**Kick-off: pneumatic coil manipulator arm**

Operators in strip-converting halls carry coils from machine spindles to packing tables by hand or wait for the crane. We will build a free-standing, hand-guided pneumatic manipulator arm: it grips a coil, lifts it, carries it and lays it flat.

**The load**
- Coils up to 80 kg, eye 305 mm, 110 to 170 mm wide.
- Picked up with the axis level, 800 to 1,600 mm above the floor; laid flat on tables 600 mm high.

**The place**
- Reach 2.5 m from the column's axis to the coil's centre, and in to 1.0 m, all round.
- Concrete floor; footprint at most 650 mm square.
- A crane passes at 3.7 m, so nothing may rise higher or hang from the roof.
- Complete mass under 400 kg.
- Indoors, 5 to 40 °C, dusty. Compressed air at 7.5 bar and 900 l/min; no electric supply.

**Use**
- One person, 200 coils a day, hand force at most 80 N.
- Full lift in 3 s.
- Let go, the arm stays put against a 100 N side push at the coil.
- Loss of air or a burst hose must not drop the coil, nor may a hanging coil be released by mistake.
- The powered tilt keeps finger gaps to ISO 13854 (25 mm).

**Business**
- 150 a year; works cost at most €9,000.
- We are a steel fabrication and machining shop. There is no budget for moulds or casting patterns, and two fitters assemble every machine.

# The design

**What the coil asks of the arm**

An 80 kg coil weighs 785 N. Its centre sits well ahead of whatever carries the tool, so the tool must resist tipping as well as hang. I expect about 100 kg of elbow, arm and tool beyond the lifting links. At full reach the column then sees about 4.3 kN m. That moment, not the weight, sizes most of the steel.

**Decisions**

1. **A rigid arm, not a rope balancer.** The centre of a 110 mm wide coil lies 212 mm ahead of the tilt axis. That is 785 N × 0.212 m = 166 N m, which a rope cannot hold level.

2. **A parallelogram lifts; three vertical hinges steer.** A carriage on a mast would also lift. With rollers 400 mm apart, 4.3 kN m puts over 10 kN on each pair, and the operator would feel that friction. Two links on pins keep the elbow level instead.
   - The links are 1,040 mm between pins and swing 32° each way: 2 × 1,040 × sin 32° = 1,102 mm of lift.
   - The elbow axis is 115 mm further out and the wrist 1,370 mm beyond it. The coil laid flat on a 600 mm table sets this length: with 1,310 mm it would get no further than 2.45 m.

3. **Air balances the arm, not a counterweight.** The links need about 2,040 N m: 179 kg × 9.81 × 1.04 m = 1,826 N m, and some 200 N m for links and cylinder. A counterweight 0.5 m behind the pivot would weigh about 415 kg, more than the whole mass allowed.

4. **Two pistons in tandem.** The cylinder acts on a 140 mm lever.
   - One 125 mm piston at 7 bar gives 8.6 kN × 0.97 × 0.14 m = 1,170 N m: too little.
   - A single piston strong enough would be at least 165 mm across, and the head has 146 mm between its cheeks.
   - Two 125 mm pistons on one rod give 2,260 N m.
   - The rod pushes on a lug 900 mm out and 115 mm under the lower link's centre line. With this drop the lever follows the load within 1% over the whole lift, so one pressure balances everywhere.

5. **Links and pins sized by the tipping couple.** Coil, arm and tool tip the elbow with about 2,230 N m. Over 105 mm between links that is 21 kN in each, and 25 kN at 32°. The lower link's elbow pin also takes the weight and sees 26 kN.
   - The upper link is 82.55 × 4.76 tube.
   - The lower is 101.6 × 63.5 × 4.76 rectangular tube, because the cylinder also bends it: 14.6 kN × 115 mm is 1.7 kN m, at most 58 N/mm² of bending.
   - All five main pivots use the same pin, the same boss and the same sealed needle bearings. That serves the cost aim and the dust.

6. **A 165.1 × 6.35 column.** Stress is only 36 N/mm² in the plain tube; stiffness decides. The top leans 3.8 mrad, 10 mm at the coil. A 114.3 tube of equal wall would lean three times as far. The base plate is 550 mm square, with eight M20 anchors.

7. **Taper roller bearings, back to back.** The slew pair spreads about 142 mm: 4.3 kN m / 0.142 m = 30 kN a bearing, modest for a 30216. The elbow has 30211 and the wrist 32008 bearings. The load turns with the spindles, so the cups are pressed in and the cones slide on and are set by a nut.

8. **A bent outer arm.** An 82.55 × 3.18 tube turns down at 300 mm radius, so no mitre weld sits in the bend. At the end of its root plates it carries about 1,780 N m: 117 N/mm² in S355, before the notch of the welds there.

9. **Hand steering, with parking brakes.** Slew, elbow and wrist have no drive. Each has a disc and the same spring-closed, air-opened caliper of 2,000 N. The slew disc is 345 mm: 2,000 N × 0.160 m = 320 N m, or 119 N at 2.68 m. The elbow holds 148 N at the coil. A plunger locks the slew for longer parking.

10. **Rack and pinion for the tilt.** A cylinder on a crank loses lever towards the ends of 90°; a rack keeps it.
    - The pinion has 40 teeth of module 2.5, so 79 mm of stroke gives 90°.
    - The 100 mm cylinder gives 232 N m. A 170 mm coil asks 190 N m and the chuck about 27 N m.
    - Tooth load is 4.6 kN on a 30 mm face, about 160 N/mm² at the root, hence tempered 42CrMo4.

11. **An expanding chuck in the eye.** Outside clamps would need a new setting for each coil diameter. An 80 mm cylinder moves a spider 25 mm; slanted slots push three jaws out 12 mm, from 289 to 313 mm across the pads.
    - 3.3 kN × 25/12 gives 6.9 kN of spread before friction. If half is lost, rubber at 0.5 still holds 1.7 kN against 785 N when the coil hangs flat.

12. **Interlocks in air logic.** The lift gets its loaded pressure only when the grip has stalled, a feeler touches the coil and the jaws are not fully out.
    - Release lets the arm creep down; the jaws open only when the lift pressure shows that something carries the coil.
    - The grip and tilt cylinders each have a check valve in the port that holds the load. A blocking valve sits on the lift cylinder.
    - Tilt and release need both hands.

**How each family is made, at 150 a year**

Without patterns, and at €9,000, castings lose to cut and welded plate.
- Cheeks, flanges, gussets: laser-cut, mostly S355, welded; pivot holes finished in a jig afterwards, since welding moves them.
- Column and straight links: sawn tube. Outer arm and handle: bent tube.
- Housings, spindles, bosses: turned; bearing seats are finished after the welding that would distort them.
- Tilt housing: two halves milled from aluminium plate, dowelled, so shaft and rack drop in from the split.
- Drum and face plate: aluminium, to save tilt torque.
- Jaw wedges: C45 with hardened slots, running on bronze ways.
- Cabinets: folded 1.5 mm sheet.
- Bought: cylinders, calipers, valves, rotary unions, bearings, rod ends, buffers.

**Air from floor to jaw**
- Supply enters the column's side, passes a rotary union and the hollow slew spindle, then the service unit and a 6 litre receiver.
- A 12 mm bundle follows the lower link, rises through the elbow spindle's 25 mm bore and runs inside the outer arm to a six-way union. Slew and wrist turn endlessly and need unions; the elbow stops at ±150°, so its bundle only twists.
- The knob for coil weight is by the handle.

**Assembly and service**
1. Weld, finish the seats and paint.
2. Build the slew unit on the bench; bolt it to the column, screw in the air inlet, add the head.
3. Pin in the cylinder and links; fit the travel stop.
4. Pin on the elbow, lower in the outer arm, set its bearings.
5. Plug the tubes into the wrist's union; bolt on wrist and drop arm, then the bench-built tilt unit and chuck.
6. Fit handle, cabinets and the other tubes; set the empty balance, then test overload, air loss and release.

Grease nipples serve the three swivels. The cabinet lids come off for valve work.

**Check against the brief**

| Target | Verdict |
|---|---|
| 80 kg | Lift met: 2,260 N m against about 2,040, a margin of only 11%. Tilt not shown: 232 against 217 with the widest coil is only 7%, and the 232 assumes that friction takes 12%; it needs the 125 mm cylinder named under the finger gap |
| Reach 2.5 m | Met: 2.58 m or more for pick-up from 800 to 1,600 mm, and 2.51 m with a coil laid flat on a 600 mm table |
| In to 1.0 m | Met: wrist comes to 0.71 m or nearer |
| Coil axis 800 to 1,600 mm | Met: 691 to 1,793 mm |
| Table at 600 mm | Met: down to about 425 mm. A pallet on the floor is out of reach |
| Eye 305, width 110 to 170 mm | Met: 289 to 313 mm; about 95 to 190 mm |
| Under 3.7 m | Met: 3.28 m, arm raised |
| Footprint 650 mm | Met: 550 mm |
| Under 400 kg | Met: 300 to 330 kg, estimated |
| Full lift in 3 s on this supply | To be tested: 2.6 s at 25°/s needs about 600 l/min |
| Hand force 80 N | To be tested; seal friction decides |
| 100 N side push | Met by calculation, with the brakes closed: 119 N. The model doesn't show that letting go closes them; the brake button must open them only while it is held |
| Air loss, burst hose, false release | Missed: if the lift cylinder's supply hose bursts, or the tube that signals its loaded pressure, the arm can sink until stop is pressed. The cylinder's port needs a burst valve, set by test so that normal lowering doesn't trip it; and if the loaded signal fails with the coil still gripped and no release command, the blocking valve must shut. The rest is provided for; to be tested |
| 25 mm finger gap | Missed: the housing's rounded corner comes within 23 mm of the face plate part-way through the tilt, and the cap over the rack's nose within 3 mm when the chuck is level. Two-hand control protects the operator, not a bystander. The face plate must stand 24 mm further out, 2 mm of that for tolerances; the tilt then needs at least 217 + 19 = 236 N m, so its cylinder must grow to 125 mm. That is wider than the 114 mm between the side plates, so it needs an adapter that keeps it 25 mm behind their swing |
| 200 coils a day, dust, 5 to 40 °C | To be tested; the fatigue life of the welds between outer arm and root plates must be worked out first |
| No electric supply | Met: air only |
| €9,000 | Not costed; shared pivots, welded plate and bought air parts serve it, but the sum must be done before release |
| 150 a year, two fitters, no moulds or patterns | No moulds or patterns: met, what we make is cut, bent, turned or milled. Assembly hours still have to be worked out for two fitters at that rate |

Apart from one end switch each on the lift and grip cylinders, the joints have no position sensing; the operator judges by eye.

**What comes next**

The model below has neither the lift's burst protection nor the wider finger gap yet, and both hold up its release.
With them drawn, recheck the stresses in arm, rack and pinion, and weigh the tool against the lift's 11% margin. On the machine, open each of the two lift lines through a full-bore valve, with an 80 kg coil just above a support and nobody beside it.

design.py (build123d, millimetres) builds the pieces and their assembly, and ends with product, the parts list, where each made piece names the folder of its shop programs. Its other words: bodies: what moves as one, the first standing still; joins: how the copies of a body hold; joints: a tree, each at 0 in the pose drawn; stops: copies that meet at the end of a range; loops: pins that close a linkage; couples: gears, screws, belts and cables; cables: drawn only; order: each copy with the way it comes from, and how far; show: about six seconds of the product at work; stands: false if it is held, hung or bolted down; mounted: what a wall, door or bench holds; carries: the load of its use; yearly: how many are made in a year; spec: the ratings, loads, sizes and flows of such a product; drives: what moves each axis; tools: tool points with their payload. Part 1 of 4:

FILE: design.py
"""Column-mounted pneumatic roll manipulator: 80 kg at 2.5 m, with a tilting chuck for coils with a 305 eye."""
import math
from collections import defaultdict, namedtuple
from contextlib import contextmanager

from build123d import *


# ---------------------------------------------------------------- stock and fasteners
T1, T3, T5, T6, T8, T10, T13, T16, T19 = 1.52, 3.04, 4.76, 6.35, 7.94, 9.53, 12.7, 15.88, 19.05  # plate gauges
SLIP = 0.3  # play of a laser-cut ring on the tube that it is welded to
PITCH = {4: 0.7, 5: 0.8, 6: 1, 8: 1.25, 10: 1.5, 12: 1.75, 16: 2}
CORE = {4: 3.3, 5: 4.2, 6: 5, 8: 6.8, 10: 8.5, 12: 10.2}
CLEAR = {4: 4.5, 5: 5.5, 6: 6.6, 8: 9, 10: 11, 12: 13.5}
SINK = 2.24  # ISO 10642 head over thread diameter
G18, G14, G12 = (9.73, 0.907), (13.16, 1.337), (20.955, 1.814)  # ISO 228 pipe threads: diameter, pitch
CLINCH_HOLE = 6.4

SLEW_ANGLE, LIFT_ANGLE, ELBOW_ANGLE, WRIST_ANGLE = 208, -14, 92, 93
LIFT_SWING, ELBOW_SWING, TILT_SWING = 32, 150, 90  # lift and elbow: to each side
LINK_L, LINK_GAP = 1040, 105  # between a link's pins; between the two links
ELBOW_X = 115  # elbow axis ahead of the link pins
ARM_L, ARM_DROP = 1370, 604  # elbow to wrist; outer arm's centre line down to the wrist flange
DROP_X, TILT_Z = -45, -846  # drop arm and tilt axis, from the wrist flange
PAYLOAD, SUPPLY_BAR, WORK_BAR = 80, 7.5, 7  # the drives are rated at what reaches them behind the regulators

# ---------------------------------------------------------------- bearings
Taper = namedtuple("Taper", "name bore od width cone cup roller rollers angle lean apex slant grams")
SLEW_BEARING = Taper("30216", 80, 140, 28.25, 26, 22, 14.1, 21, 16, 14.2, -203, 224.3, (528, 1072))
ELBOW_BEARING = Taper("30211", 55, 100, 22.75, 21, 18, 10.6, 20, 14.93, 13.15, -154.3, 170.3, (230, 470))
WRIST_BEARING = Taper("32008", 40, 68, 19, 19, 14.5, 6.6, 22, 13.86, 12.36, -114.3, 126.2, (90, 180))
Nut = namedtuple("Nut", "d pitch od high")
SLEW_NUT, ELBOW_NUT, WRIST_NUT = Nut(80, 2, 105, 15), Nut(55, 2, 75, 11), Nut(40, 1.5, 58, 11)  # KMK 16, 11 and 8, each with its locking screw
Seal = namedtuple("Seal", "d od wide")
SLEW_SEAL, ELBOW_SEAL, WRIST_SEAL = Seal(120, 140, 13), Seal(80, 100, 10), Seal(50, 68, 8)
# The load turns with each spindle: so the cups are pressed in, and the cones slide on (g6) and are set by hand with their nut.
SLIDE, PRESS = 0.02, 0.04  # a cone's seat under its bore; a cup's seat under its outside
RELIEF, RELIEF_IN = 4, 2.5  # the groove between seat and thread, and how much of it lies under the nut
SHIELD_T, NIPPLE_TAP = 0.5, 8  # Nilos ring under a lower bearing; M6 grease nipple of DIN 71412
SLEW_SUPPORT, ELBOW_SUPPORT = (80, 100, 3.5), (55, 68, 3)  # DIN 988 rings, which keep the Nilos rings on the seat
NEEDLE_D, NEEDLE_OD, NEEDLE_L, NEEDLE_SEAT, NEEDLE_IN = 25, 32, 30, 31.94, 0.5  # HK2530-2RS
BALL_D, BALL_OD, BALL_W = 25, 52, 15  # 6205


def journal(nut, end, face, shoulder):
    """A spindle from its threaded end, past the relief under the nut's face, to the shoulder of the far cone."""
    way = math.copysign(1, shoulder - end)
    start, root = face - way * RELIEF_IN, nut.d - 1.5 * nut.pitch
    return [(nut.d, end, 0.75 * nut.pitch), (nut.d, start), (root, start), (root, start + way * RELIEF), (nut.d - SLIDE, start + way * RELIEF), (nut.d - SLIDE, shoulder)]


def cup_seats(bearing, top, bottom, cups, waist):
    """A housing's bore from the top down: two seats, and the shoulder between them."""
    seat = bearing.od - PRESS
    return [(seat, top, 1), (seat, cups[1]), (waist, cups[1]), (waist, cups[0]), (seat, cups[0]), (seat, bottom, 1)]


# ---------------------------------------------------------------- column
BASE_W, ANCHOR_PITCH, ANCHOR_D, BASE_DRAIN = 550, 230, 22, 100  # eight holes for M20 floor anchors
COLUMN_D, COLUMN_WALL, COLUMN_TOP = 165.1, 6.35, 1870
COLUMN_L = COLUMN_TOP - T19 - 6  # the tube ends 6 under the flange's face
STRUT = [(COLUMN_D / 2, 150), (165, 0), (265, 0), (265, 15, 10), (102, 270, 10), (COLUMN_D / 2, 270)]
FLANGE_D, FLANGE_PCD, FLANGE_BEVEL = 240, 206, (9, 12)  # the bevel, wide and deep, is for a weld of full penetration
COLUMN_FLANGE = [(FLANGE_D, 0), (FLANGE_D, T19), (COLUMN_D + SLIP + 2 * FLANGE_BEVEL[0], T19), (COLUMN_D + SLIP, T19 - FLANGE_BEVEL[1]), (COLUMN_D + SLIP, 0)]

# ---------------------------------------------------------------- slew unit; z from the column's top
SLEW_TOP, SLEW_DISC_Z, FLOOR_Z = 158, 148, 172
SLEW_CONES, SLEW_WAIST = (-5, 137), 127  # backs of the lower and upper cone; the nut stands clear of the housing
SLEW_CUPS = (SLEW_CONES[0] + SLEW_BEARING.width, SLEW_CONES[1] - SLEW_BEARING.width)
SLEW_SPINDLE_END, SLEW_BORE, SLEW_SPIGOT, SPINDLE_PCD, UNION_TAP = -26, 19.05, 50, 92, 17
SLEW_NUT_Z, SLEW_SPINDLE_TOP = SLEW_CONES[0] - SHIELD_T - SLEW_SUPPORT[2], FLOOR_Z + 6
SLEW_UNION_D, SLEW_UNION_L, SLEW_UNION_PORT, SLEW_UNION_BOSS, INLET_HOLE = 57, 118, 98, 30, 22  # from the spindle's end
INLET_Z, INLET_STEM = COLUMN_TOP + SLEW_SPINDLE_END - SLEW_UNION_PORT, 56  # G1/2 air inlet, at the back
# Turned pieces are listed as (diameter, z) or (diameter, z, chamfer), round their half section.
SLEW_HOUSING = [(COLUMN_D, -4, 1), (COLUMN_D, SLEW_TOP, 1), *cup_seats(SLEW_BEARING, SLEW_TOP, -4, SLEW_CUPS, SLEW_WAIST)]
SLEW_SPINDLE = [*journal(SLEW_NUT, SLEW_SPINDLE_END, SLEW_NUT_Z, SLEW_CONES[1]), (96, SLEW_CONES[1]), (96, SLEW_CONES[1] + 3),
                (SLEW_SEAL.d, SLEW_CONES[1] + 3, 1.5), (SLEW_SEAL.d, FLOOR_Z, 0.5), (SLEW_SPIGOT, FLOOR_Z), (SLEW_SPIGOT, SLEW_SPINDLE_TOP, 1),
                (SLEW_BORE, SLEW_SPINDLE_TOP), (SLEW_BORE, SLEW_SPINDLE_END)]
DISC_FLANGE_D, SLEW_DISC_D, SLEW_DISC_PCD, LOCK_HOLE, LOCK_START = 222, 345, 198, 10.6, 30
PAD_IN, CALIPER_H, CALIPER_HOLES, PAD_GAP = 12, 86, [(32, -16), (32, 16)], 0.6  # pad inside the rim; disc to mounting face
BRAKE_PAD, BRAKE_CLAMP = (40, 20), 2700  # along and across the rim; newtons on each pad, from the spring through the caliper's lever of 3 to 1

# ---------------------------------------------------------------- head; z from the top of its floor
INNER = 73  # half the room between the cheeks
OUTER = INNER + T10
HEAD_FRONT, HEAD_BACK, HEAD_HEEL, HEAD_H, SILL_H = 92, -88, -105, 517, 55
LOWER_Z, RAM_LEVER = 350, 140
RAM_Z = LOWER_Z - RAM_LEVER
UPPER_Z = LOWER_Z + LINK_GAP
PIN_HOLE, PIN_D, PIN_TAP, EYE_PIN_TAP = 25, 24.97, 20, 19
CAP_D, KEEPER_W, KEEPER_END = 42, 60, 36
WASHER_T, WASHER_D = 3, 42
BOSS_D, BOSS_BORE, BOSS_HOLE, BOSS_L = 44.45, 28.575, 44.5, 2 * (INNER - WASHER_T) - 0.8
LANE_Y, LANE_Z = -60, 403  # the tubes run beside the links
FEED_HOLE = (0, 48)  # the supply leaves through the far cheek
LOCK_X, LOCK_Y, LOCK_GAP, LOCK_SCREW_ZS, LOCK_SCREW_X, LOCK_FOOT_W, PLUNGER_THREAD = -25, 128, 1.6, (12, 46), 32, 48, (16, 1.5)
LOCK_Z = SLEW_DISC_Z + T6 + LOCK_GAP - FLOOR_Z - T19  # underside of the parking lock, just over the disc
LOCK_PLATE = [(-30, LOCK_Z), (30, LOCK_Z), (44, 0, 20), (44, 58, 6), (-44, 58, 6), (-44, 0, 20)]
FILTER_AT, FILTER_HOLES, FILTER_BRIDGE = (25, 125), (-15, 15), 12
RECEIVER_D, RECEIVER_H, RECEIVER_AT, RECEIVER_FEET, RECEIVER_BOSS, RECEIVER_SEAM = 150, 440, (-135, -232, 125), (110, 350), 10, 62
FOOT_HOLE_X, FOOT_HOLE_Z, FOOT_T = 85, 18, 6

# ---------------------------------------------------------------- head cabinet; x across, y up, z from its back
CABINET, CABINET_Z, LID_DEPTH, LID_PLAY, LID_SEAT = (300, 350, 150), 318, 26, 0.3, 1
CABINET_SCREWS = [(x, y) for x in (-50, 50) for y in (-140, 140)]
CABINET_LID_X, LID_SCREW_IN, LID_KNOB_Y = 100, 15, -90
WINDOW_AT, WINDOW = (-LANE_Y, LANE_Z - CABINET_Z), (28, 64)
SPACER_H, EAR_T, EAR_OUT = 10, 4, 7
PANEL_Z = T1 + SPACER_H + T5  # face of the valve plate
Grommet = namedtuple("Grommet", "hole bore rim panel")
GROMMET, THICK_GROMMET = Grommet(16, 11, 20, T1), Grommet(25, 20, 30, T10)
FEED_GROMMET_X, SLEW_GROMMET_X, GROMMET_Z = 75, 0, PANEL_Z + 30
GAUGE_X, GAUGE_Z = -70, 46
Valve = namedtuple("Valve", "size ports")  # ports on top: name: (x, y, tube)
MANIFOLD = Valve((120, 36, 45), {"bundle": (48, 0, 12), "feed": (-48, 0, 10), **{k: (-24 + 16 * (k // 2), 8 - 16 * (k % 2), 4) for k in range(8)}})
AMPLIFIER = Valve((66, 66, 50), {"in": (18, -18, 10), "out": (18, 18, 10), "pilot": (-18, 18, 4), "gauge": (-18, -18, 4)})
REGULATOR = Valve((76, 36, 36), {"in": (28, 0, 4), "out": (-28, 0, 4)})
VALVE = Valve((80, 24, 32), {"a": (-27, 0, 4), "b": (-9, 0, 4), "c": (9, 0, 4), "pilot": (27, 0, 4)})
SHUTTLE = Valve((56, 24, 32), {"a": (-18, 0, 4), "b": (0, 0, 4), "c": (18, 0, 4)})
FUSE = Valve((64, 24, 28), {"in": (-20, 0, 10), "out": (20, 0, 10)})
LOWERING = Valve((80, 36, 36), {"in": (-27, 0, 10), "pilot": (-7, 0, 4), "gauge": (7, 0, 4), "out": (27, 0, 10)})
ISLAND = Valve((100, 70, 48), {})  # its ports lie in its upper and lower end
PANEL = {"Manifold": (MANIFOLD, (55, -80)), "Brake valve": (VALVE, (55, -25)), "Flow fuse": (FUSE, (55, 20)), "Set-down valve": (VALVE, (-75, -115)),
         "Amplifier": (AMPLIFIER, (-75, -62)), "Selector valve": (SHUTTLE, (-75, -5)), "Pilot regulator": (REGULATOR, (-75, 45)),
         "Lowering valve": (LOWERING, (-75, 100))}
COLLAR_H, PLUNGER_PIN, PLUNGER_TRAVEL = 8, 10, 8

# ---------------------------------------------------------------- links, lift cylinder and travel stop
ARM_D, ARM_WALL, UPPER_WALL = 82.55, 3.18, 4.76  # outer arm and upper link
LOWER_W, LOWER_H, LOWER_WALL, LOWER_R, LINK_TAIL = 101.6, 63.5, 4.76, 8, 30
LUG_X, LUG_DOWN, LUG_R, KEEL_TAIL = 900, 115, 30, 90  # with this drop, the balance is even within 1% over the whole lift
KEEL_GAP = 52  # the keels stand under the link, inboard of its side walls
EYE_PIN_HALF = KEEL_GAP / 2 + T13
CLAMP_XS, CLAMP_SEAT = (300, 720), 14
RAM_BORE, RAM_STROKE, RAM_W, RAM_ROD, RAM_THREAD = 125, 160, 136, 32, (24, 2)  # two pistons in tandem
RAM_REAR, RAM_FRONT, RAM_NOSE, RAM_SPIGOT, RAM_PORT = 55, 500, 525, 40, 175  # from the rear pin
RAM_CHAMBERS, PISTON_L = (80, 290), 30
RAM_TG, RAM_TAP, CLEVIS_R, CLEVIS_FOOT, CLEVIS_GAP = 110, 20, 32, 88, 50  # the rear face has the four M12 of ISO 15552
RAM_SPARE = 6  # stroke beyond each buffer: the cylinder's ends take what the buffers can't
RodEnd = namedtuple("RodEnd", "bore thread wide eye head ball long tapped neck across hexagon")  # ISO 12240-4 series K
RAM_END_EYE, STOP_END_EYE = RodEnd(25, 24, 31, 22, 60, 42.86, 94, 42, 33.5, 36, 12), RodEnd(16, 16, 21, 15, 38, 28.58, 64, 28, 22, 22, 8)
RAM_EYE_L, RAM_NUT_H = RAM_END_EYE.long, 10
RAM_END, GUARD_L, SLEEVE_L, SLEEVE_FLOOR = 50, 176, 178, 3
RAM_SHOULDER = RAM_EYE_L + RAM_NUT_H + SLEEVE_FLOOR  # from the eye's centre
GUARD_D, GUARD_BORE, GUARD_SEAT, SLEEVE_D, SLEEVE_BORE, SLEEVE_HOLE = 44.45, 38.1, 15, 50.8, 47, 24.5
ROD_GUARD = [(GUARD_D, 0), (GUARD_D, GUARD_L, 1), (GUARD_BORE, GUARD_L), (GUARD_BORE, GUARD_SEAT + 1), (RAM_SPIGOT + 0.1, GUARD_SEAT + 1), (RAM_SPIGOT + 0.1, 0, 0.5)]
ROD_SLEEVE = [(SLEEVE_D, 0), (SLEEVE_D, SLEEVE_L, 1), (SLEEVE_HOLE, SLEEVE_L), (SLEEVE_HOLE, SLEEVE_L - SLEEVE_FLOOR),
              (SLEEVE_BORE, SLEEVE_L - SLEEVE_FLOOR), (SLEEVE_BORE, 0)]
STUD_X, STUD_D, STUD_HOLE, STUD_NOSE, STOP_Y = 165, 44.45, 44.5, 24, 108
STOP_PIN_D, STOP_PIN_L, STOP_PIN_THREAD, STUD_TAP = 16, 60, 18, 21  # shoulder screw ISO 7379
SWIVEL_X, SWIVEL_D, SWIVEL_FLAT, SWIVEL_HALF, SWIVEL_PIN = 155, 57.15, 15, 25, 20
SWIVEL_BUSH = (16, 18, 20)  # bore, outside, length
STOP_EYE_L, STOP_EYE_W, BUFFER_L, BUFFER_D, THIN_NUT, WASHER16 = STOP_END_EYE.long, STOP_END_EYE.wide, 25, 48, 8, 3
STOP_ROD_D, STOP_ROD_L, STOP_ROD_THREADS = 15.875, 330, (38, 48)  # M16 at its upper and lower end, and bright between
STOP_ROD_TOP = STOP_EYE_L - 24
STOP_SHORT = STOP_EYE_L + THIN_NUT + WASHER16 + BUFFER_L + SWIVEL_FLAT  # stud to swivel with the arm down
STUD_FACE = STOP_Y - STOP_EYE_W / 2
STUD_FLOOR = STOP_Y + STOP_EYE_W / 2 + 0.2 - STOP_PIN_L  # of the socket that carries the screw's shoulder
STOP_STUD = [(0, -45), (STUD_D, -45, 1), (STUD_D, STUD_FACE - (STUD_D - STUD_NOSE) / 2), (STUD_NOSE, STUD_FACE),
             (STOP_PIN_D + 0.02, STUD_FACE, 0.5), (STOP_PIN_D + 0.02, STUD_FLOOR), (0, STUD_FLOOR)]
STOP_SWIVEL = [(0, -SWIVEL_HALF - 9), (SWIVEL_PIN - 0.08, -SWIVEL_HALF - 9, 0.8), (SWIVEL_PIN - 0.08, -SWIVEL_HALF), (SWIVEL_D, -SWIVEL_HALF, 0.5),
               (SWIVEL_D, SWIVEL_HALF, 0.5), (SWIVEL_PIN - 0.08, SWIVEL_HALF), (SWIVEL_PIN - 0.08, SWIVEL_HALF + 9, 0.8), (0, SWIVEL_HALF + 9)]
BRACKET_BAR, BRACKET_DEEP, BRACKET_FROM, BRACKET_STEP, BRACKET_TO = 50.8, 60.325, 42, 112, 182
BRACKET_HOLES = [(x, y) for x in (54, 100) for y in (-13, 13)]
BRACKET_ARM = BRACKET_DEEP - 2 * (STOP_Y - OUTER)

# ---------------------------------------------------------------- elbow; z from the lower link pin
ELBOW_D, ELBOW_BOTTOM, ELBOW_TOP, ELBOW_DISC_Z, ELBOW_DISC_D, CHEEK_TOP = 120.65, 38, 203, 207, 250, 178
ELBOW_CONES, ELBOW_WAIST = (37, 189), 88.9
ELBOW_CUPS = (ELBOW_CONES[0] + ELBOW_BEARING.width, ELBOW_CONES[1] - ELBOW_BEARING.width)
HUB_Z, HUB_D, HUB_H, HUB_BLEND, ELBOW_BORE, ELBOW_SPINDLE_END = ELBOW_DISC_Z + T6, 145, 19, 4, 25, 21  # the hub is the spindle's own flange
ELBOW_NUT_Z, HUB_TOP = ELBOW_CONES[0] - SHIELD_T - ELBOW_SUPPORT[2], HUB_Z + HUB_H
ELBOW_HOUSING = [(ELBOW_D, ELBOW_BOTTOM, 1), (ELBOW_D, ELBOW_TOP, 1), *cup_seats(ELBOW_BEARING, ELBOW_TOP, ELBOW_BOTTOM, ELBOW_CUPS, ELBOW_WAIST)]
ELBOW_SPINDLE = [*journal(ELBOW_NUT, ELBOW_SPINDLE_END, ELBOW_NUT_Z, ELBOW_CONES[1]), (68, ELBOW_CONES[1]), (68, ELBOW_CONES[1] + 2),
                 (ELBOW_SEAL.d, ELBOW_CONES[1] + 2, 1.5), (ELBOW_SEAL.d, HUB_Z - HUB_BLEND), (ELBOW_SEAL.d + 2 * HUB_BLEND, HUB_Z), (HUB_D, HUB_Z, 0.5),
                 (HUB_D, HUB_TOP, 0.5), (ELBOW_BORE, HUB_TOP), (ELBOW_BORE, ELBOW_SPINDLE_END)]
SHELF_ZS, SHELF_BACK = (41, CHEEK_TOP - T19), 24
POST_R, POST_D, POST_EAR, BUMPER_D, BUMPER_H = 98, 25.4, 20, 70, 27  # the elbow's end stop: one buffer behind the housing
ELBOW_POST = [(0, SHELF_ZS[1]), (POST_D, SHELF_ZS[1], 1), (POST_D, CHEEK_TOP + BUMPER_H, 1), (0, CHEEK_TOP + BUMPER_H)]
DOG_X, DOG_END = HUB_D / 2 + 0.5, CHEEK_TOP + 3
DOG_W = round(2 * POST_R * math.sin(math.radians(ELBOW_SWING)) - BUMPER_D, 1)
ELBOW_CALIPER_ANGLE = 246
COVER_X, COVER_DEPTH, COVER_KNEE, COVER_SLANT, COVER_FLAP = 180, 84, 12, 28, 148
COVER_SCREWS = [(105, 25), (105, 145)]
ELBOW_CHEEK = [(ELBOW_X, CHEEK_TOP), (15, CHEEK_TOP, 20), (-38, 135, 40), (-38, 50, 40), (-125, 0, 30), (-50, -57, 60), (48, -57, 20), (ELBOW_X, -21)]
HUB_PCD, HUB_TAP = 124, 12
ARM_Z, ARM_TAIL, ARM_BEND = 281, 55, 300
ROOT_L, ROOT_HEEL, ROOT_TOP = 185, 100, ARM_Z + 4  # two plates hold the tube along its neutral line
ARM_END = ARM_DROP - 5  # the tube ends 5 inside its flange

# ---------------------------------------------------------------- wrist and drop arm; z from the wrist flange
WRIST_D, WRIST_PCD, WRIST_WAIST, WRIST_NECK, WRIST_BOTTOM = 120, 104, 96, 100, -119
WAIST_Z, WRIST_RIB, WRIST_SHOULDER = (-66, -16), -93, 61
WRIST_CONES = (-105, 5)  # the nut stands clear of the housing
WRIST_CUPS = (WRIST_CONES[0] + WRIST_BEARING.width, WRIST_CONES[1] - WRIST_BEARING.width)
WRIST_DISC_D, WRIST_DISC_PCD, WRIST_BORE, WRIST_UNION = 156, 84, 28.5, (30, 1.5)
WRIST_UNION_D, WRIST_UNION_L, TORQUE_FORK_Z = 54, 106, 40  # from the spindle's end
PLATE_Z = WRIST_BOTTOM - T6 / 2 - CALIPER_H  # top of the drop arm
WRIST_HOUSING = [(WRIST_NECK, WRIST_BOTTOM, 0.5), (WRIST_NECK, WRIST_RIB), (WRIST_D, WRIST_RIB, 2), (WRIST_D, WAIST_Z[0]), (WRIST_WAIST, WAIST_Z[0]), (WRIST_WAIST, WAIST_Z[1]),
                 (WRIST_D, WAIST_Z[1]), (WRIST_D, 0, 0.5), (ARM_D, 0), (ARM_D, 4, 0.8), *cup_seats(WRIST_BEARING, 4, WRIST_BOTTOM, WRIST_CUPS, WRIST_SHOULDER)]
WRIST_FOOT_D, WRIST_FOOT_H, WRIST_SPIGOT, WRIST_SPINDLE_END = 92, 12, 36, 17
WRIST_SPINDLE = [(WRIST_SPIGOT, PLATE_Z - 4, 0.8), (WRIST_SPIGOT, PLATE_Z), (WRIST_FOOT_D, PLATE_Z, 0.5), (WRIST_FOOT_D, PLATE_Z + WRIST_FOOT_H, 1),
                 (WRIST_SEAL.d, PLATE_Z + WRIST_FOOT_H), (WRIST_SEAL.d, WRIST_CONES[0], 1),
                 *journal(WRIST_NUT, WRIST_SPINDLE_END, *WRIST_CONES[::-1])[::-1], (WRIST_BORE, WRIST_SPINDLE_END), (WRIST_BORE, PLATE_Z - 4)]
WRIST_FOOT_SCREWS = [(x, y) for x in (-14, 14) for y in (-35, 35)]
DROP_W, DROP_WALL, DROP_R, STUB_L, HOSE_Z, HOSE_HOLE = 50.8, 3.18, 5, 96, -275, 32
HOSE_GROMMET = Grommet(HOSE_HOLE, 27, 37, DROP_WALL)
TOP_PLATE = [(48, -46, 20), (48, 46, 20), (-60, 46, 30), (-120, 32, 10), (-120, -32, 10), (-60, -46, 30)]
TOOL_CABINET, TOOL_CABINET_Z, TOOL_LID_X, TOOL_PORT_Z = (210, 180, 100), -523, 65, 34
TOOL_CABINET_SCREWS = [(x, y) for x in (-57, 57) for y in (-55, 55)]
GLAND, COUPLING, BUTTON, BRAKE_GROMMET_X, COUPLING_L = (20, 1.5), (32, 1.5), (22, 1), -30, 50
BUTTON_YS, BUTTON_PORTS, BUTTON_BACK = (-62, 62), (-6, 6), 26  # stop button and the other hand's button
WEIGHT_W, WEIGHT_NOSE, WEIGHT_KNOB, WEIGHT_PORTS = 36, 9, 30, (-9, 9)  # the regulator for the coil's weight stands between them
CLAMP_W, CLAMP_H, CLAMP_Z = 90, 75, -654
CLAMP_SCREWS = [(x, y) for x in (-35, 35) for y in (-22, 22)]
HANDLE_D, HANDLE_WALL, HANDLE_R, HANDLE_OUT, HANDLE_BACK, HANDLE_DOWN, GRIP_L = 22.225, 2.4, 50, 140, 225, 175, 120
BUTTON_PLATE_X, BUTTON_SCREW_ZS, BUTTON_BOX = -140, (-42, -102), (56, 108, 45)

# ---------------------------------------------------------------- tilt unit; from the tilt axis
MODULE, TEETH, FACE_W, PINION_HUB, BACKLASH = 2.5, 40, 30, 22, 0.1
PINION_R = MODULE * TEETH / 2
TILT_STROKE, TILT_BORE, TILT_CYL_Z, TILT_CYL_W, TILT_CYL_L, TILT_CYL_TG, TILT_CAP = 79, 100, 64, 110, 147, 89, 24
RACK_W, RACK_H, RACK_FROM, RACK_TO = 31.75, 28.575, -87, 7.5
RACK_TIP = PINION_R - MODULE
CHANNEL = (RACK_TIP - 1.5, RACK_TIP + RACK_H + 0.1)
BOX_HALF, BOX_BACK, BOX_FRONT, BOX_BOTTOM, BOX_TOP, BOX_POCKET, BOX_CHAMBER, BOX_EYE = 55, -78, 62, -68, 122, 16.4, 110, 44
TILT_BOX = [(BOX_BACK, BOX_TOP, 3), (BOX_BACK, BOX_BOTTOM, 20), (BOX_FRONT, BOX_BOTTOM, 55), (BOX_FRONT, BOX_TOP, 3)]
BOX_SCREWS, BOX_SCREW_TAP, BOX_SINK, BOX_SINK_D = [(-56, -46), (-66, -12), (-46, 100), (46, 100)], 17, 9, 15
BOX_DOWELS, DOWEL_D, DOWEL_L, DOWEL_DEPTH, DOWEL_DRILL = [(-62, 32), (0, 100)], 8, 24, 13, 7.8
FOOT_SCREWS, FOOT_L, TILT_BACK = [(x, y) for x in (-24, 24) for y in (-42, 42)], 76, 12  # the axis lies behind the drop arm's middle
GUIDE_L, GUIDE_W, GUIDE_PLAY = BOX_FRONT - BOX_BACK - 0.4, 39.6, 0.1  # a bronze strip takes the rack's thrust
GUIDE_WAY = (CHANNEL[1], CHANNEL[1] + T6 + GUIDE_PLAY)
NOSE_CAP, NOSE_POCKET, NOSE_SCREW_Y, NOSE_SEAT, NOSE_SINK_D, NOSE_TAP = (72, 46, 28), (38, 34, 25.5), 27, 10, 10, 12  # over the rack's nose
NOSE_SCREWS = [(side * NOSE_SCREW_Y, 0) for side in (-1, 1)]
RACK_MIDDLE = RACK_TIP + RACK_H / 2
RING_L, RING_BORE, SQUARE, KEY_W, KEY_H, KEY_L, KEY_SEAT = 10, 25.4, 20, 8, 7, 40, 4  # DIN 6885 A key
KEYWAY_W, KEYWAY_TO = KEY_W + 0.04, BALL_D / 2 + KEY_H - KEY_SEAT + 0.3
BALL_Y = PINION_HUB + RING_L
BALL_SEAT, SIDE_Y = BALL_Y + BALL_W + 0.1, BALL_Y + BALL_W + RING_L
SHAFT_END, SHAFT_SHOULDER, SHAFT_SQUARE = SIDE_Y + T16 - 0.5, SIDE_Y - 0.3, SQUARE - 0.12
PINION = [(42, -PINION_HUB, 0.5), (42, -FACE_W / 2), (2 * (PINION_R + MODULE), -FACE_W / 2), (2 * (PINION_R + MODULE), FACE_W / 2), (42, FACE_W / 2),
          (42, PINION_HUB, 0.5), (BALL_D + 0.02, PINION_HUB), (BALL_D + 0.02, -PINION_HUB)]
SPACER_RING = [(33, 0, 0.3), (33, RING_L, 0.3), (RING_BORE, RING_L), (RING_BORE, 0)]
FINGER = 25
FACE_X, SIDE_BACK, SIDE_HALF, SIDE_SCREW_Z = FINGER - BOX_BOTTOM, -32, 85, 55

# ---------------------------------------------------------------- chuck; z from the face plate's front
FACE_D, RIM_ID, RIM_PCD, FACE_GROOVE, FACE_HOSE = 360, 304, 332, 2, (-92, -42)
FEELER_ANGLE, FEELER_TIP = 210, 66  # on the rim's circle, behind the drum; 12 proud of the heels
DRUM_D, DRUM_ID, DRUM_L, DRUM_PCD, DRUM_REGISTER, NOSE_T, NOSE_SPIGOT = 260, 234.95, 138, 248, 236, 10, 2
FACE_REGISTER = (DRUM_D + 0.1, DRUM_ID - 1)
DRUM_BORED, LID_RECESS = 84, (24, 7)  # the spider's pads run in the bored part; room for its screw
DRUM = [(DRUM_D, -FACE_GROOVE, 0.5), (DRUM_D, DRUM_L, 0.5), (DRUM_REGISTER, DRUM_L, 0.5), (DRUM_REGISTER, DRUM_BORED), (DRUM_ID, DRUM_BORED), (DRUM_ID, -FACE_GROOVE)]
DRUM_LID = [(0, LID_RECESS[1] - NOSE_SPIGOT), (LID_RECESS[0], LID_RECESS[1] - NOSE_SPIGOT), (LID_RECESS[0], -NOSE_SPIGOT), (DRUM_REGISTER - 0.1, -NOSE_SPIGOT, 0.5),
            (DRUM_REGISTER - 0.1, 0), (DRUM_D, 0, 0.5), (DRUM_D, NOSE_T, 1), (0, NOSE_T)]
JAW_ANGLES, JAW_TRAVEL, JAW_SLOT, NECK = (-60, 60, 180), 12, 13.2, (25, 112)  # the pads open from 289 to 313
GRIP_BORE, GRIP_STROKE, GRIP_W, GRIP_L_BODY, GRIP_TG, GRIP_ROD, GRIP_PORT = 80, 25, 95.5, 79, 72, 89, 8.2  # ISO 21287
WEDGE_TOE, WEDGE_IN, WEDGE_OUT, SHOE_R, WEDGE_PLAY = 40, 66, 104, 130.7, 0.15  # the toe reaches in over the cylinder, so that the wedge doesn't cock
WAY_W, WAY_END, SHORT_WAY, LONG_WAY, WAY_SCREW_IN, WAY_TAP = 18, 116, 62, 36, 10, 6.5  # bronze ways on face plate and lid, and where each begins
WEDGE_START, WEDGE_END = T3 + WEDGE_PLAY, DRUM_L - NOSE_SPIGOT - T3 - WEDGE_PLAY
SKID_R = 142.5  # the wedge's nose rises from the drum to just under the pads, and leads the chuck into the eye
SPIDER_R, SPIDER_PIN, SPIDER_PIN_L, SPIDER_ARM, SPIDER_TIP, FORK_ROOT, FORK_W = 90, 10, 30, 32, 102, 33, 13.5
GLIDE_ANGLES, GLIDE_ARM, GLIDE_D, GLIDE_H, GLIDE_STUD = (0, 120, 240), 16, 14, 5, 8  # the drum, not the piston rod, guides the spider
GLIDE_R = DRUM_REGISTER / 2 - GLIDE_H - 0.15
SPIDER_Z, SPIDER_PIN_HOLE = GRIP_ROD + T16 / 2, SPIDER_PIN - 0.03
CAM_SLOT, CAM_W = [(SPIDER_R, SPIDER_Z), (SPIDER_R - JAW_TRAVEL, SPIDER_Z + GRIP_STROKE)], SPIDER_PIN + 0.25
SENSOR, SENSOR_Y, SENSOR_Z = (34, 12, 12), -30, 52  # on the grip cylinder, where its piston stands with the jaws right out
SHOE_W, SHOE_SCREWS, RIB_SCREWS, SHOE_TAP, PAD_D, PAD_H, PAD_STUD = 64, (68, 102), (14, 36), 14, 20, 6, 6
SHOE_RIDGE, SHOE_SLOPE, PAD_XS, PAD_OUT = 16, 8, (66, 100), 12  # the back falls to each side, so that the pads lie flat in the eye
RIB = [(3, 0), (54, 0), (54, 6), (40, 40, 50), (14, 60, 12), (3, 60, 3)]


# ================================================================ geometry helpers
X, Y, Z = Vector(1, 0, 0), Vector(0, 1, 0), Vector(0, 0, 1)
UP, DOWN = (Align.CENTER, Align.CENTER, Align.MIN), (Align.CENTER, Align.CENTER, Align.MAX)


def polar(radius, angle):
    return radius * math.cos(math.radians(angle)), radius * math.sin(math.radians(angle))


def circle_of(pcd, count, start=0):
    return [polar(pcd / 2, start + 360 * k / count) for k in range(count)]


def facing(point, way, x=None):
    """A place at point whose z runs along way."""
    return Location(Plane(origin=point, x_dir=x, z_dir=way))


def on(points, z, way=Z):
    return [facing((x, y, z), way) for x, y in points]


def both_sides(x, z, y):
    return [facing((x, side * y, z), side * Y, X) for side in (1, -1)]


def upright(y):
    """For a plate that stands in XZ with its underside at y, and its thickness toward -y."""
    return Pos(0, y, 0) * Rot(90, 0, 0)


def within(frame, places):
    return [frame * place for place in places]


def spot(frame, *point):
    return (frame * Pos(*point)).position


def way_of(frame, way):
    return spot(frame, *way) - frame.position


def outline(corners, plane=Plane.XY):
    """A sketch through corners (x, y) or (x, y, radius)."""
    with BuildSketch(plane) as sketch:
        Polygon(*[c[:2] for c in corners], align=None)
        for x, y, *radius in corners:
            if radius:
                fillet(sketch.vertices().sort_by_distance((x, y, 0))[0], radius[0])
    return sketch.sketch


def broken(profile):
    """A turned profile as (radius, z), with its chamfers worked in."""
    corners, points = [Vector(d / 2, z) for d, z, *_ in profile], []
    for k, (corner, (_, _, *size)) in enumerate(zip(corners, profile)):
        neighbours = (corners[k - 1], corners[(k + 1) % len(corners)])
        points += [corner + (other - corner).normalized() * size[0] for other in neighbours] if size else [corner]
    return [(p.X, p.Y) for p in points]


def half_section(profile):
    return outline(broken(profile), Plane.XZ)


def annulus(outside, inside):
    with BuildSketch() as sketch:
        Circle(outside / 2)
        Circle(inside / 2, mode=Mode.SUBTRACT)
    return sketch.sketch


def drill(places, d, depth=None):
    """Through holes, or with a depth, holes that run from each place against its z."""
    with Locations(*places):
        if depth:
            Cylinder(d / 2, depth, align=DOWN, mode=Mode.SUBTRACT)
        else:
            Hole(d / 2)


def tap(places, m, depth):
    """Blind tapped holes, drilled three pitches past the thread."""
    drill(places, m, depth)
    drill(places, CORE[m], depth + 3 * PITCH[m])


def countersink(places, m):
    with Locations(*places):
        CounterSinkHole(CLEAR[m] / 2, SINK * m / 2, counter_sink_angle=90)


def stub(place, d, length, mode=Mode.ADD):
    """A round boss, or with Mode.SUBTRACT a bore, from place along its z."""
    with Locations(place):
        Cylinder(d / 2, length, align=UP, mode=mode)


def grease_hole(place, wall):
    drill([place], 6, NIPPLE_TAP)
    drill([place], CORE[6], wall + 1)


def hexagon(place, across, height):
    with BuildSketch(Plane(place)) as sketch:
        RegularPolygon(across / 2, 6, major_radius=False)
    extrude(sketch.sketch, height)


def collar(place, tube):
    """The mouth of a push-in port."""
    stub(place, tube + 6, COLLAR_H)
    stub(place, tube + 0.2, COLLAR_H, Mode.SUBTRACT)


# A folded piece is a base and its flanges. A flange's edge lies on the base with y outward; its wall begins where the bend ends.
Flange = namedtuple("Flange", "edge width angle wall")
Blank = namedtuple("Blank", "thickness radius base flanges")


def fold(blank):
    t, reach = blank.thickness, blank.thickness + blank.radius
    extrude(blank.base, t)
    for edge, width, angle, wall in blank.flanges:
        hinge = edge * Pos(0, 0, reach)
        root = Face.make_rect(width, t, Plane(edge * Pos(0, 0, t / 2) * Rot(90, 0, 0)))
        revolve(root, Axis(hinge.position, way_of(edge, X)), angle)
        raised = hinge * Rot(angle, 0, 0) * Pos(0, 0, -reach)
        extrude(wall.moved(raised), t, dir=way_of(raised, Z))


def tray(width, height, depth, base_holes=(), wall_holes=(), window=None):
    """An open box with closed corners. base_holes: (x, y, d); wall_holes: (side, along, z, d), side 0 top, 1 left, 2 bottom, 3 right."""
    reach = 2 * T1
    with BuildSketch() as base:
        Rectangle(width - 2 * reach, height - 2 * reach)
        for x, y, d in base_holes:
            with Locations((x, y)):
                Circle(d / 2, mode=Mode.SUBTRACT)
        if window:
            with Locations(window):
                SlotOverall(WINDOW[1], WINDOW[0], rotation=90, mode=Mode.SUBTRACT)
    flanges = []
    for side, (along, out) in enumerate([(width, height), (height, width)] * 2):
        with BuildSketch() as wall:
            Rectangle(along - 2 * T1 - 0.4, depth - reach, align=(Align.CENTER, Align.MIN))
            for _, u, z, d in (hole for hole in wall_holes if hole[0] == side):
                with Locations((u if side in (0, 1) else -u, z - reach)):
                    Circle(d / 2, mode=Mode.SUBTRACT)
        flanges.append(Flange(Rot(0, 0, 90 * side) * Pos(0, out / 2 - reach), along - 2 * reach, 90, wall.sketch))
    return Blank(T1, T1, base.sketch, flanges)


def ears(valve):
    return [(side * (valve.size[0] / 2 + EAR_OUT), 0) for side in (-1, 1)]


def stud_at(angle):
    """The stop stud in the head, with the links at that angle."""
    x, z = polar(STUD_X, angle)
    return Vector(x, 0, UPPER_Z + z)


def ram_vector(angle):
    """From the lift cylinder's rear pin to its eye, with the links at that angle."""
    return spot(Pos(0, 0, RAM_LEVER) * Rot(0, -angle, 0), LUG_X, 0, -LUG_DOWN)


SWIVEL_Z = stud_at(-LIFT_SWING).Z - math.sqrt(STOP_SHORT ** 2 - (SWIVEL_X - stud_at(-LIFT_SWING).X) ** 2)
SWIVEL_AT = Vector(SWIVEL_X, 0, SWIVEL_Z)
STOP_LONG = (stud_at(LIFT_SWING) - SWIVEL_AT).length
RAM_SHUT = ram_vector(-LIFT_SWING).length - RAM_SPARE  # pin to eye with the rod right in
FLANGE_HOLES = circle_of(FLANGE_PCD, 8, 22.5)
SLEW_DISC_HOLES = circle_of(SLEW_DISC_PCD, 6)
SPINDLE_HOLES = circle_of(SPINDLE_PCD, 8, 22.5)
WRIST_HOLES = circle_of(WRIST_PCD, 6)
WRIST_DISC_HOLES = circle_of(WRIST_DISC_PCD, 4, 45)
DRUM_HOLES, DRUM_LID_HOLES = circle_of(DRUM_PCD, 4, 45), circle_of(DRUM_PCD, 6, 30)
RIM_HOLES, FEELER_AT = circle_of(RIM_PCD, 12, 15), polar(RIM_PCD / 2, FEELER_ANGLE)
HUB_SCREWS = circle_of(HUB_PCD, 6, 30)
RAM_HOLES = [(x * RAM_TG / 2, y * RAM_TG / 2) for x in (-1, 1) for y in (-1, 1)]
RECEIVER_HOLES = [(FOOT_HOLE_X, z + side * FOOT_HOLE_Z) for z in RECEIVER_FEET for side in (-1, 1)]
LOCK_SCREWS = [(side * LOCK_SCREW_X, z) for side in (-1, 1) for z in LOCK_SCREW_ZS]
SIDE_SCREWS = [(x * (SIDE_Y + T16 / 2), y * SIDE_SCREW_Z) for x in (-1, 1) for y in (-1, 1)]
GRIP_HOLES = [(x * GRIP_TG / 2, y * GRIP_TG / 2) for x in (-1, 1) for y in (-1, 1)]
TIE_HOLES = [(x * TILT_CYL_TG / 2, y * TILT_CYL_TG / 2) for x in (-1, 1) for y in (-1, 1)]
SLEW_NIPPLE = facing((0, COLUMN_D / 2, sum(SLEW_CUPS) / 2), Y)
ELBOW_NIPPLE = Rot(0, 0, 45) * facing((ELBOW_D / 2, 0, sum(ELBOW_CUPS) / 2), X)
WRIST_NIPPLE = facing((-WRIST_WAIST / 2, 0, sum(WAIST_Z) / 2), -X)
TORQUE_SCREW = facing((-ARM_D / 2, 0, WRIST_SPINDLE_END + TORQUE_FORK_Z), -X)
JAW_FLANKS = [Pos(0, side * SHOE_RIDGE / 2, T8) * Rot(-side * SHOE_SLOPE, 0, 0) for side in (1, -1)]
PAD_SEATS = [flank * Pos(x, side * PAD_OUT) for flank, side in zip(JAW_FLANKS, (1, -1)) for x in PAD_XS]


def way_screws(start):
    return [(start + WAY_SCREW_IN, 0), (WAY_END - WAY_SCREW_IN, 0)]


def way_holes(start):
    return [polar(radius, angle) for angle in JAW_ANGLES for radius, _ in way_screws(start)]


def caliper_seat(disc_d, angle, z, way):
    """A caliper on the rim of a disc whose middle plane is at z, with its cylinder toward way."""
    return facing((*polar(disc_d / 2 - PAD_IN, angle), z), way, (*polar(1, angle), 0))


def caliper_screws(seat):
    return within(seat, on(CALIPER_HOLES, CALIPER_H + T13))


SLEW_CALIPER = caliper_seat(SLEW_DISC_D, 180, SLEW_DISC_Z + T6 / 2 - FLOOR_Z - T19, Z)
ELBOW_CALIPER = Pos(ELBOW_X, 0, 0) * caliper_seat(ELBOW_DISC_D, ELBOW_CALIPER_ANGLE, ELBOW_DISC_Z + T6 / 2, -Z)
WRIST_CALIPER = caliper_seat(WRIST_DISC_D, 180, WRIST_BOTTOM - T6 / 2, -Z)


def caliper_holes(seat):
    return [(place.position.X, place.position.Y) for place in caliper_screws(seat)]


# ================================================================ column and slew unit
def make_base_plate():
    with BuildPart() as plate:
        with BuildSketch():
            RectangleRounded(BASE_W, BASE_W, 15)
            Circle(BASE_DRAIN / 2, mode=Mode.SUBTRACT)
        extrude(amount=T19)
        drill([(x * ANCHOR_PITCH, y * ANCHOR_PITCH) for x in (-1, 0, 1) for y in (-1, 0, 1) if x or y], ANCHOR_D)
    return plate.part


def make_column():
    with BuildPart() as column:
        extrude(annulus(COLUMN_D, COLUMN_D - 2 * COLUMN_WALL), COLUMN_L)
        drill([facing((0, COLUMN_D / 2, INLET_Z - T19), Y)], INLET_HOLE, 12)
    return column.part


def make_strut():
    with BuildPart() as strut:
        extrude(outline(STRUT), T13)
    return strut.part


def make_column_flange():
    with BuildPart() as flange:
        revolve(half_section(COLUMN_FLANGE))
        drill(FLANGE_HOLES, CLEAR[12])
    return flange.part


def make_slew_housing():
    with BuildPart() as housing:
        revolve(half_section(SLEW_HOUSING))
        grease_hole(SLEW_NIPPLE, (COLUMN_D - SLEW_WAIST) / 2)
    return housing.part


def make_slew_flange():
    with BuildPart() as flange:
        extrude(annulus(FLANGE_D, COLUMN_D + SLIP), T16)
        drill(FLANGE_HOLES, 12)
    return flange.part


def make_disc_flange():
    with BuildPart() as flange:
        extrude(annulus(DISC_FLANGE_D, COLUMN_D + SLIP), T10)
        drill(SLEW_DISC_HOLES, 8)
    return flange.part


def make_slew_disc():
    with BuildPart() as disc:
        extrude(annulus(SLEW_DISC_D, COLUMN_D + 2), T6)
        countersink(on(SLEW_DISC_HOLES, T6), 8)
        drill(circle_of(2 * math.hypot(LOCK_X, LOCK_Y), 6, LOCK_START), LOCK_HOLE)  # parking places
    return disc.part


def make_slew_spindle():
    with BuildPart() as spindle:
        revolve(half_section(SLEW_SPINDLE))
        tap(on(SPINDLE_HOLES, FLOOR_Z), 12, 19)
        drill([facing((0, 0, SLEW_SPINDLE_END), -Z), Pos(0, 0, SLEW_SPINDLE_TOP)], G12[0], UNION_TAP)
    return spindle.part


# ================================================================ head
def make_head_floor():
    with BuildPart() as floor:
        extrude(outline([(HEAD_HEEL, -OUTER), (HEAD_FRONT, -OUTER), (HEAD_FRONT, OUTER), (HEAD_HEEL, OUTER)]), T19)
        drill([(0, 0)], SLEW_SPIGOT + 0.3)
        drill(SPINDLE_HOLES, CLEAR[12])
    return floor.part


def cheek(ear=()):
    """What both cheeks have: the outline, three pin holes in a line and the keeper's screw hole."""
    extrude(outline([(HEAD_HEEL, 0), (HEAD_FRONT, 0), *ear, (HEAD_FRONT, HEAD_H, 8), (HEAD_BACK, HEAD_H, 8), (HEAD_BACK, 135, 200)]), T10)
    drill([(0, RAM_Z), (0, LOWER_Z), (0, UPPER_Z)], PIN_HOLE)
    drill([(0, LOWER_Z + LINK_GAP / 2)], 6)


def make_near_cheek():
    low, high = SWIVEL_Z - BRACKET_BAR / 2, SWIVEL_Z + BRACKET_BAR / 2
    with BuildPart() as plate:
        cheek([(HEAD_FRONT, low, 10), (BRACKET_TO, low, 10), (BRACKET_TO, high, 10), (HEAD_FRONT, high, 10)])
        drill([(SWIVEL_X, SWIVEL_Z)], SWIVEL_PIN)
        drill([(x, SWIVEL_Z + y) for x, y in BRACKET_HOLES], 10)
        drill([(LOCK_X + x, z) for x, z in LOCK_SCREWS], 8)
    return plate.part


def make_far_cheek():
    with BuildPart() as plate:
        cheek()
        drill([FEED_HOLE], THICK_GROMMET.hole)
        drill([(FILTER_AT[0], FILTER_AT[1] + z) for z in FILTER_HOLES], 5)
        drill([(RECEIVER_AT[0] + x, RECEIVER_AT[2] + z) for x, z in RECEIVER_HOLES], 8)
    return plate.part


def make_head_back():
    low, high, inside = LANE_Z - WINDOW[1] / 2, LANE_Z + WINDOW[1] / 2, WINDOW_AT[0] - WINDOW[0] / 2
    with BuildPart() as plate:
        extrude(outline([(-INNER, 0), (INNER, 0), (INNER, low), (inside, low, 8), (inside, high, 8), (INNER, high),  # the notch for the tubes
                         (INNER, HEAD_H - 8), (-INNER, HEAD_H - 8)]), T8)
        drill([(x, CABINET_Z + y) for x, y in CABINET_SCREWS], 8)
    return plate.part


def make_head_sill():
    with BuildPart() as plate:
        Box(2 * INNER, SILL_H, T8, align=(Align.CENTER, Align.MIN, Align.MIN))
    return plate.part


def make_slew_brake_arm():
    with BuildPart() as arm:
        extrude(outline([(HEAD_BACK, -50), (HEAD_BACK, 50), (-212, 32, 12), (-212, -32, 12)]), T13)
        drill(caliper_holes(SLEW_CALIPER), CLEAR[6])
    return arm.part


def make_pin_keeper():
    with BuildPart() as keeper:
        with BuildSketch():
            RectangleRounded(KEEPER_W, LINK_GAP + 2 * KEEPER_END, 14)
        extrude(amount=T6)
        drill([(0, -LINK_GAP / 2), (0, LINK_GAP / 2)], CLEAR[10])
        drill([(0, 0)], CLEAR[6])
    return keeper.part


def make_pin_cap():
    with BuildPart() as cap:
        extrude(annulus(CAP_D, CLEAR[10]), T5)
    return cap.part


def pin_profile(half, d=PIN_D):
    return [(0, -half), (d, -half, 1), (d, half, 1), (0, half)]


def make_link_pin():
    with BuildPart() as pin:
        revolve(half_section(pin_profile(OUTER)))
        tap([facing(side * OUTER * Z, side * Z) for side in (1, -1)], 10, PIN_TAP)
    return pin.part


def make_eye_pin():
    with BuildPart() as pin:
        revolve(half_section(pin_profile(EYE_PIN_HALF)))
        tap([facing(side * EYE_PIN_HALF * Z, side * Z) for side in (1, -1)], 10, EYE_PIN_TAP)
    return pin.part


def make_lock_plate():
    with BuildPart() as plate:
        extrude(outline(LOCK_PLATE), T10)
        drill(LOCK_SCREWS, CLEAR[8])
    return plate.part


def make_lock_foot():
    root, half = OUTER + T10 - LOCK_Y, LOCK_FOOT_W / 2
    with BuildPart() as foot:
        extrude(outline([(-half, root), (half, root), (half, 18, 16), (-half, 18, 16)]), T19)
        drill([(0, 0)], PLUNGER_THREAD[0])
    return foot.part


def make_stop_bracket():
    with BuildPart() as bracket:
        with BuildSketch(Plane.XZ):
            Polygon((BRACKET_FROM, 0), (BRACKET_TO, 0), (BRACKET_TO, BRACKET_ARM), (BRACKET_STEP, BRACKET_ARM),
                    (BRACKET_STEP, BRACKET_DEEP), (BRACKET_FROM, BRACKET_DEEP), align=None)
        extrude(amount=BRACKET_BAR / 2, both=True)
        drill([(SWIVEL_X, 0)], SWIVEL_PIN)
        drill(BRACKET_HOLES, CLEAR[10])
    return bracket.part


def make_stop_swivel():
    with BuildPart() as swivel:
        revolve(half_section(STOP_SWIVEL))
        with Locations(*[facing(side * SWIVEL_FLAT * X, side * X, Y) for side in (1, -1)]):
            Box(SWIVEL_D, 2 * SWIVEL_D, SWIVEL_D / 2, align=UP, mode=Mode.SUBTRACT)  # flats for the buffers
        drill([facing((0, 0, 0), X)], SWIVEL_BUSH[1])
    return swivel.part


def make_stop_rod():
    with BuildPart() as rod:
        Cylinder(STOP_ROD_D / 2, STOP_ROD_L, align=DOWN)
    return rod.part


def lid_screw_holes(size, x, z, d):
    return [(side, u, z, d) for side in (0, 2) for u in (-x, x)]


def lid_blank(size, x, knobs=()):
    wider, z = 2 * (T1 + LID_PLAY), LID_SCREW_IN + LID_SEAT + T1
    return tray(size[0] + wider, size[1] + wider, LID_DEPTH, wall_holes=[*lid_screw_holes(size, x, z, CLEAR[5]), *[(3, y, z, CLEAR[5]) for y in knobs]])

def head_cabinet_blank():
    walls = [(0, GAUGE_X, GAUGE_Z, 13.5), (2, FEED_GROMMET_X, GROMMET_Z, GROMMET.hole), (2, SLEW_GROMMET_X, GROMMET_Z, GROMMET.hole),
             (1, LID_KNOB_Y, CABINET[2] - LID_SCREW_IN, CLINCH_HOLE), *lid_screw_holes(CABINET, CABINET_LID_X, CABINET[2] - LID_SCREW_IN, CLINCH_HOLE)]
    return tray(*CABINET, [(x, y, CLEAR[8]) for x, y in CABINET_SCREWS], walls, WINDOW_AT)


def make_head_cabinet():
    with BuildPart() as cabinet:
        fold(head_cabinet_blank())
    return cabinet.part


def make_head_cabinet_lid():
    with BuildPart() as lid:
        fold(lid_blank(CABINET, CABINET_LID_X, [LID_KNOB_Y]))
    return lid.part


PANEL_HOLES = [(x + u, y + v) for valve, (x, y) in PANEL.values() for u, v in ears(valve)]


def make_valve_plate():
    with BuildPart() as plate:
        with BuildSketch():
            RectangleRounded(CABINET[0] - 30, CABINET[1] - 40, 6)
            with Locations(WINDOW_AT):
                SlotOverall(WINDOW[1], WINDOW[0], rotation=90, mode=Mode.SUBTRACT)
        extrude(amount=T5)
        drill(CABINET_SCREWS, CLEAR[8])
        drill(PANEL_HOLES, 4)
    return plate.part


# ================================================================ links
def make_lower_link():
    with BuildPart() as link:
        with BuildSketch(Plane.YZ.offset(-LINK_TAIL)):
            RectangleRounded(LOWER_W, LOWER_H, LOWER_R)
            RectangleRounded(LOWER_W - 2 * LOWER_WALL, LOWER_H - 2 * LOWER_WALL, LOWER_R - LOWER_WALL, mode=Mode.SUBTRACT)
        extrude(amount=LINK_L + 2 * LINK_TAIL)
        drill([facing((x, 0, 0), Y) for x in (0, LINK_L)], BOSS_HOLE)
        drill([facing((x, -LOWER_W / 2, 0), -Y) for x in CLAMP_XS], 5, 10)
    return link.part


def make_upper_link():
    with BuildPart() as link:
        with BuildSketch(Plane.YZ.offset(-LINK_TAIL)):
            Circle(ARM_D / 2)
            Circle(ARM_D / 2 - UPPER_WALL, mode=Mode.SUBTRACT)
        extrude(amount=LINK_L + 2 * LINK_TAIL)
        drill([facing((x, 0, 0), Y) for x in (0, LINK_L)], BOSS_HOLE)
        drill([facing((STUD_X, 0, 0), Y)], STUD_HOLE)
    return link.part


NEEDLE_SHOULDER = BOSS_L / 2 - NEEDLE_IN - NEEDLE_L
LINK_BOSS = [(BOSS_D, -BOSS_L / 2, 0.5), (BOSS_D, BOSS_L / 2, 0.5), (NEEDLE_SEAT, BOSS_L / 2, 0.8), (NEEDLE_SEAT, NEEDLE_SHOULDER), (BOSS_BORE, NEEDLE_SHOULDER),
             (BOSS_BORE, -NEEDLE_SHOULDER), (NEEDLE_SEAT, -NEEDLE_SHOULDER), (NEEDLE_SEAT, -BOSS_L / 2, 0.8)]


def make_link_boss():
    with BuildPart() as boss:
        revolve(half_section(LINK_BOSS))
    return boss.part


def make_keel():
    top = -LOWER_H / 2
    with BuildPart() as keel:
        with BuildSketch():
            Polygon((LUG_X - 65, top), (LUG_X - LUG_R, -LUG_DOWN), (LUG_X, -LUG_DOWN), (LUG_X + polar(LUG_R, -50)[0], -LUG_DOWN + polar(LUG_R, -50)[1]),
                    (LUG_X + KEEL_TAIL, top - 12), (LUG_X + KEEL_TAIL, top), align=None)
            with Locations((LUG_X, -LUG_DOWN)):
                Circle(LUG_R)
        extrude(amount=T13)
        drill([(LUG_X, -LUG_DOWN)], PIN_HOLE)
    return keel.part


def make_stop_stud():
    with BuildPart() as stud:
        revolve(half_section(STOP_STUD))
        tap([Pos(0, 0, STUD_FLOOR)], 12, STUD_TAP)
    return stud.part


def make_clevis_plate():
    with BuildPart() as plate:
        with BuildSketch():
            RectangleRounded(RAM_W, RAM_W, 14)
        extrude(amount=T13)
        drill(RAM_HOLES, CLEAR[12])
    return plate.part


def make_clevis_lug():
    with BuildPart() as lug:
        with BuildSketch():
            Circle(CLEVIS_R)
            Polygon((-CLEVIS_R, 0), (CLEVIS_R, 0), (CLEVIS_FOOT / 2, RAM_REAR - T13), (-CLEVIS_FOOT / 2, RAM_REAR - T13), align=None)
        extrude(amount=T13)
        drill([(0, 0)], BOSS_D + SLIP)
    return lug.part


def make_rod_guard():
    with BuildPart() as guard:
        revolve(half_section(ROD_GUARD))
    return guard.part


def make_rod_sleeve():
    with BuildPart() as sleeve:
        revolve(half_section(ROD_SLEEVE))
    return sleeve.part


# ================================================================ elbow and outer arm
def make_elbow_cheek():
    with BuildPart() as plate:
        extrude(outline(ELBOW_CHEEK), T10)
        drill([(0, 0), (0, LINK_GAP)], PIN_HOLE)
        drill(COVER_SCREWS, 5)
    return plate.part


def shelf_outline():
    with BuildSketch() as sketch:
        Rectangle(ELBOW_X - SHELF_BACK, 2 * INNER, align=(Align.MAX, Align.CENTER))
        Circle(ELBOW_D / 2, mode=Mode.SUBTRACT)
    return sketch.sketch


def make_elbow_shelf():
    with BuildPart() as shelf:
        extrude(shelf_outline(), T19)
    return shelf.part


def make_elbow_stop():  # the upper shelf, with an ear for the buffer's post
    back = SHELF_BACK - ELBOW_X
    with BuildPart() as stop:
        with BuildSketch():
            add(shelf_outline())
            add(outline([(back, 2 * POST_EAR), (-POST_R - POST_EAR, POST_EAR, 12), (-POST_R - POST_EAR, -POST_EAR, 12), (back, -2 * POST_EAR)]))
        extrude(amount=T19)
        drill([(-POST_R, 0)], POST_D + SLIP)
    return stop.part


def make_elbow_post():
    with BuildPart() as post:
        revolve(half_section(ELBOW_POST))
    return post.part


def make_elbow_dog():  # it lies across the root plates, clear of the tube, and reaches down through the disc
    half = [(DOG_W / 2, DOG_END, 2), (DOG_W / 2, HUB_Z + 0.5, 4), (DOG_W / 2 + 10, HUB_Z + 0.5), (ARM_D / 2, HUB_TOP), (ARM_D / 2, ARM_Z - 22)]
    with BuildPart() as dog:
        with BuildSketch():
            add(outline([*half, *[(-y, *rest) for y, *rest in reversed(half)]]))
            with Locations((0, ARM_Z)):
                Circle(ARM_D / 2 + 2, mode=Mode.SUBTRACT)
        extrude(amount=T19)
    return dog.part


def make_elbow_housing():
    with BuildPart() as housing:
        revolve(half_section(ELBOW_HOUSING))
        grease_hole(ELBOW_NIPPLE, (ELBOW_D - ELBOW_WAIST) / 2)
    return housing.part


def make_elbow_brake_arm():
    with BuildPart() as arm:
        extrude(outline([(25, -OUTER), (92, -OUTER), (92, -155, 16), (25, -145, 16)]), T13)
        drill(caliper_holes(ELBOW_CALIPER), CLEAR[6])
    return arm.part
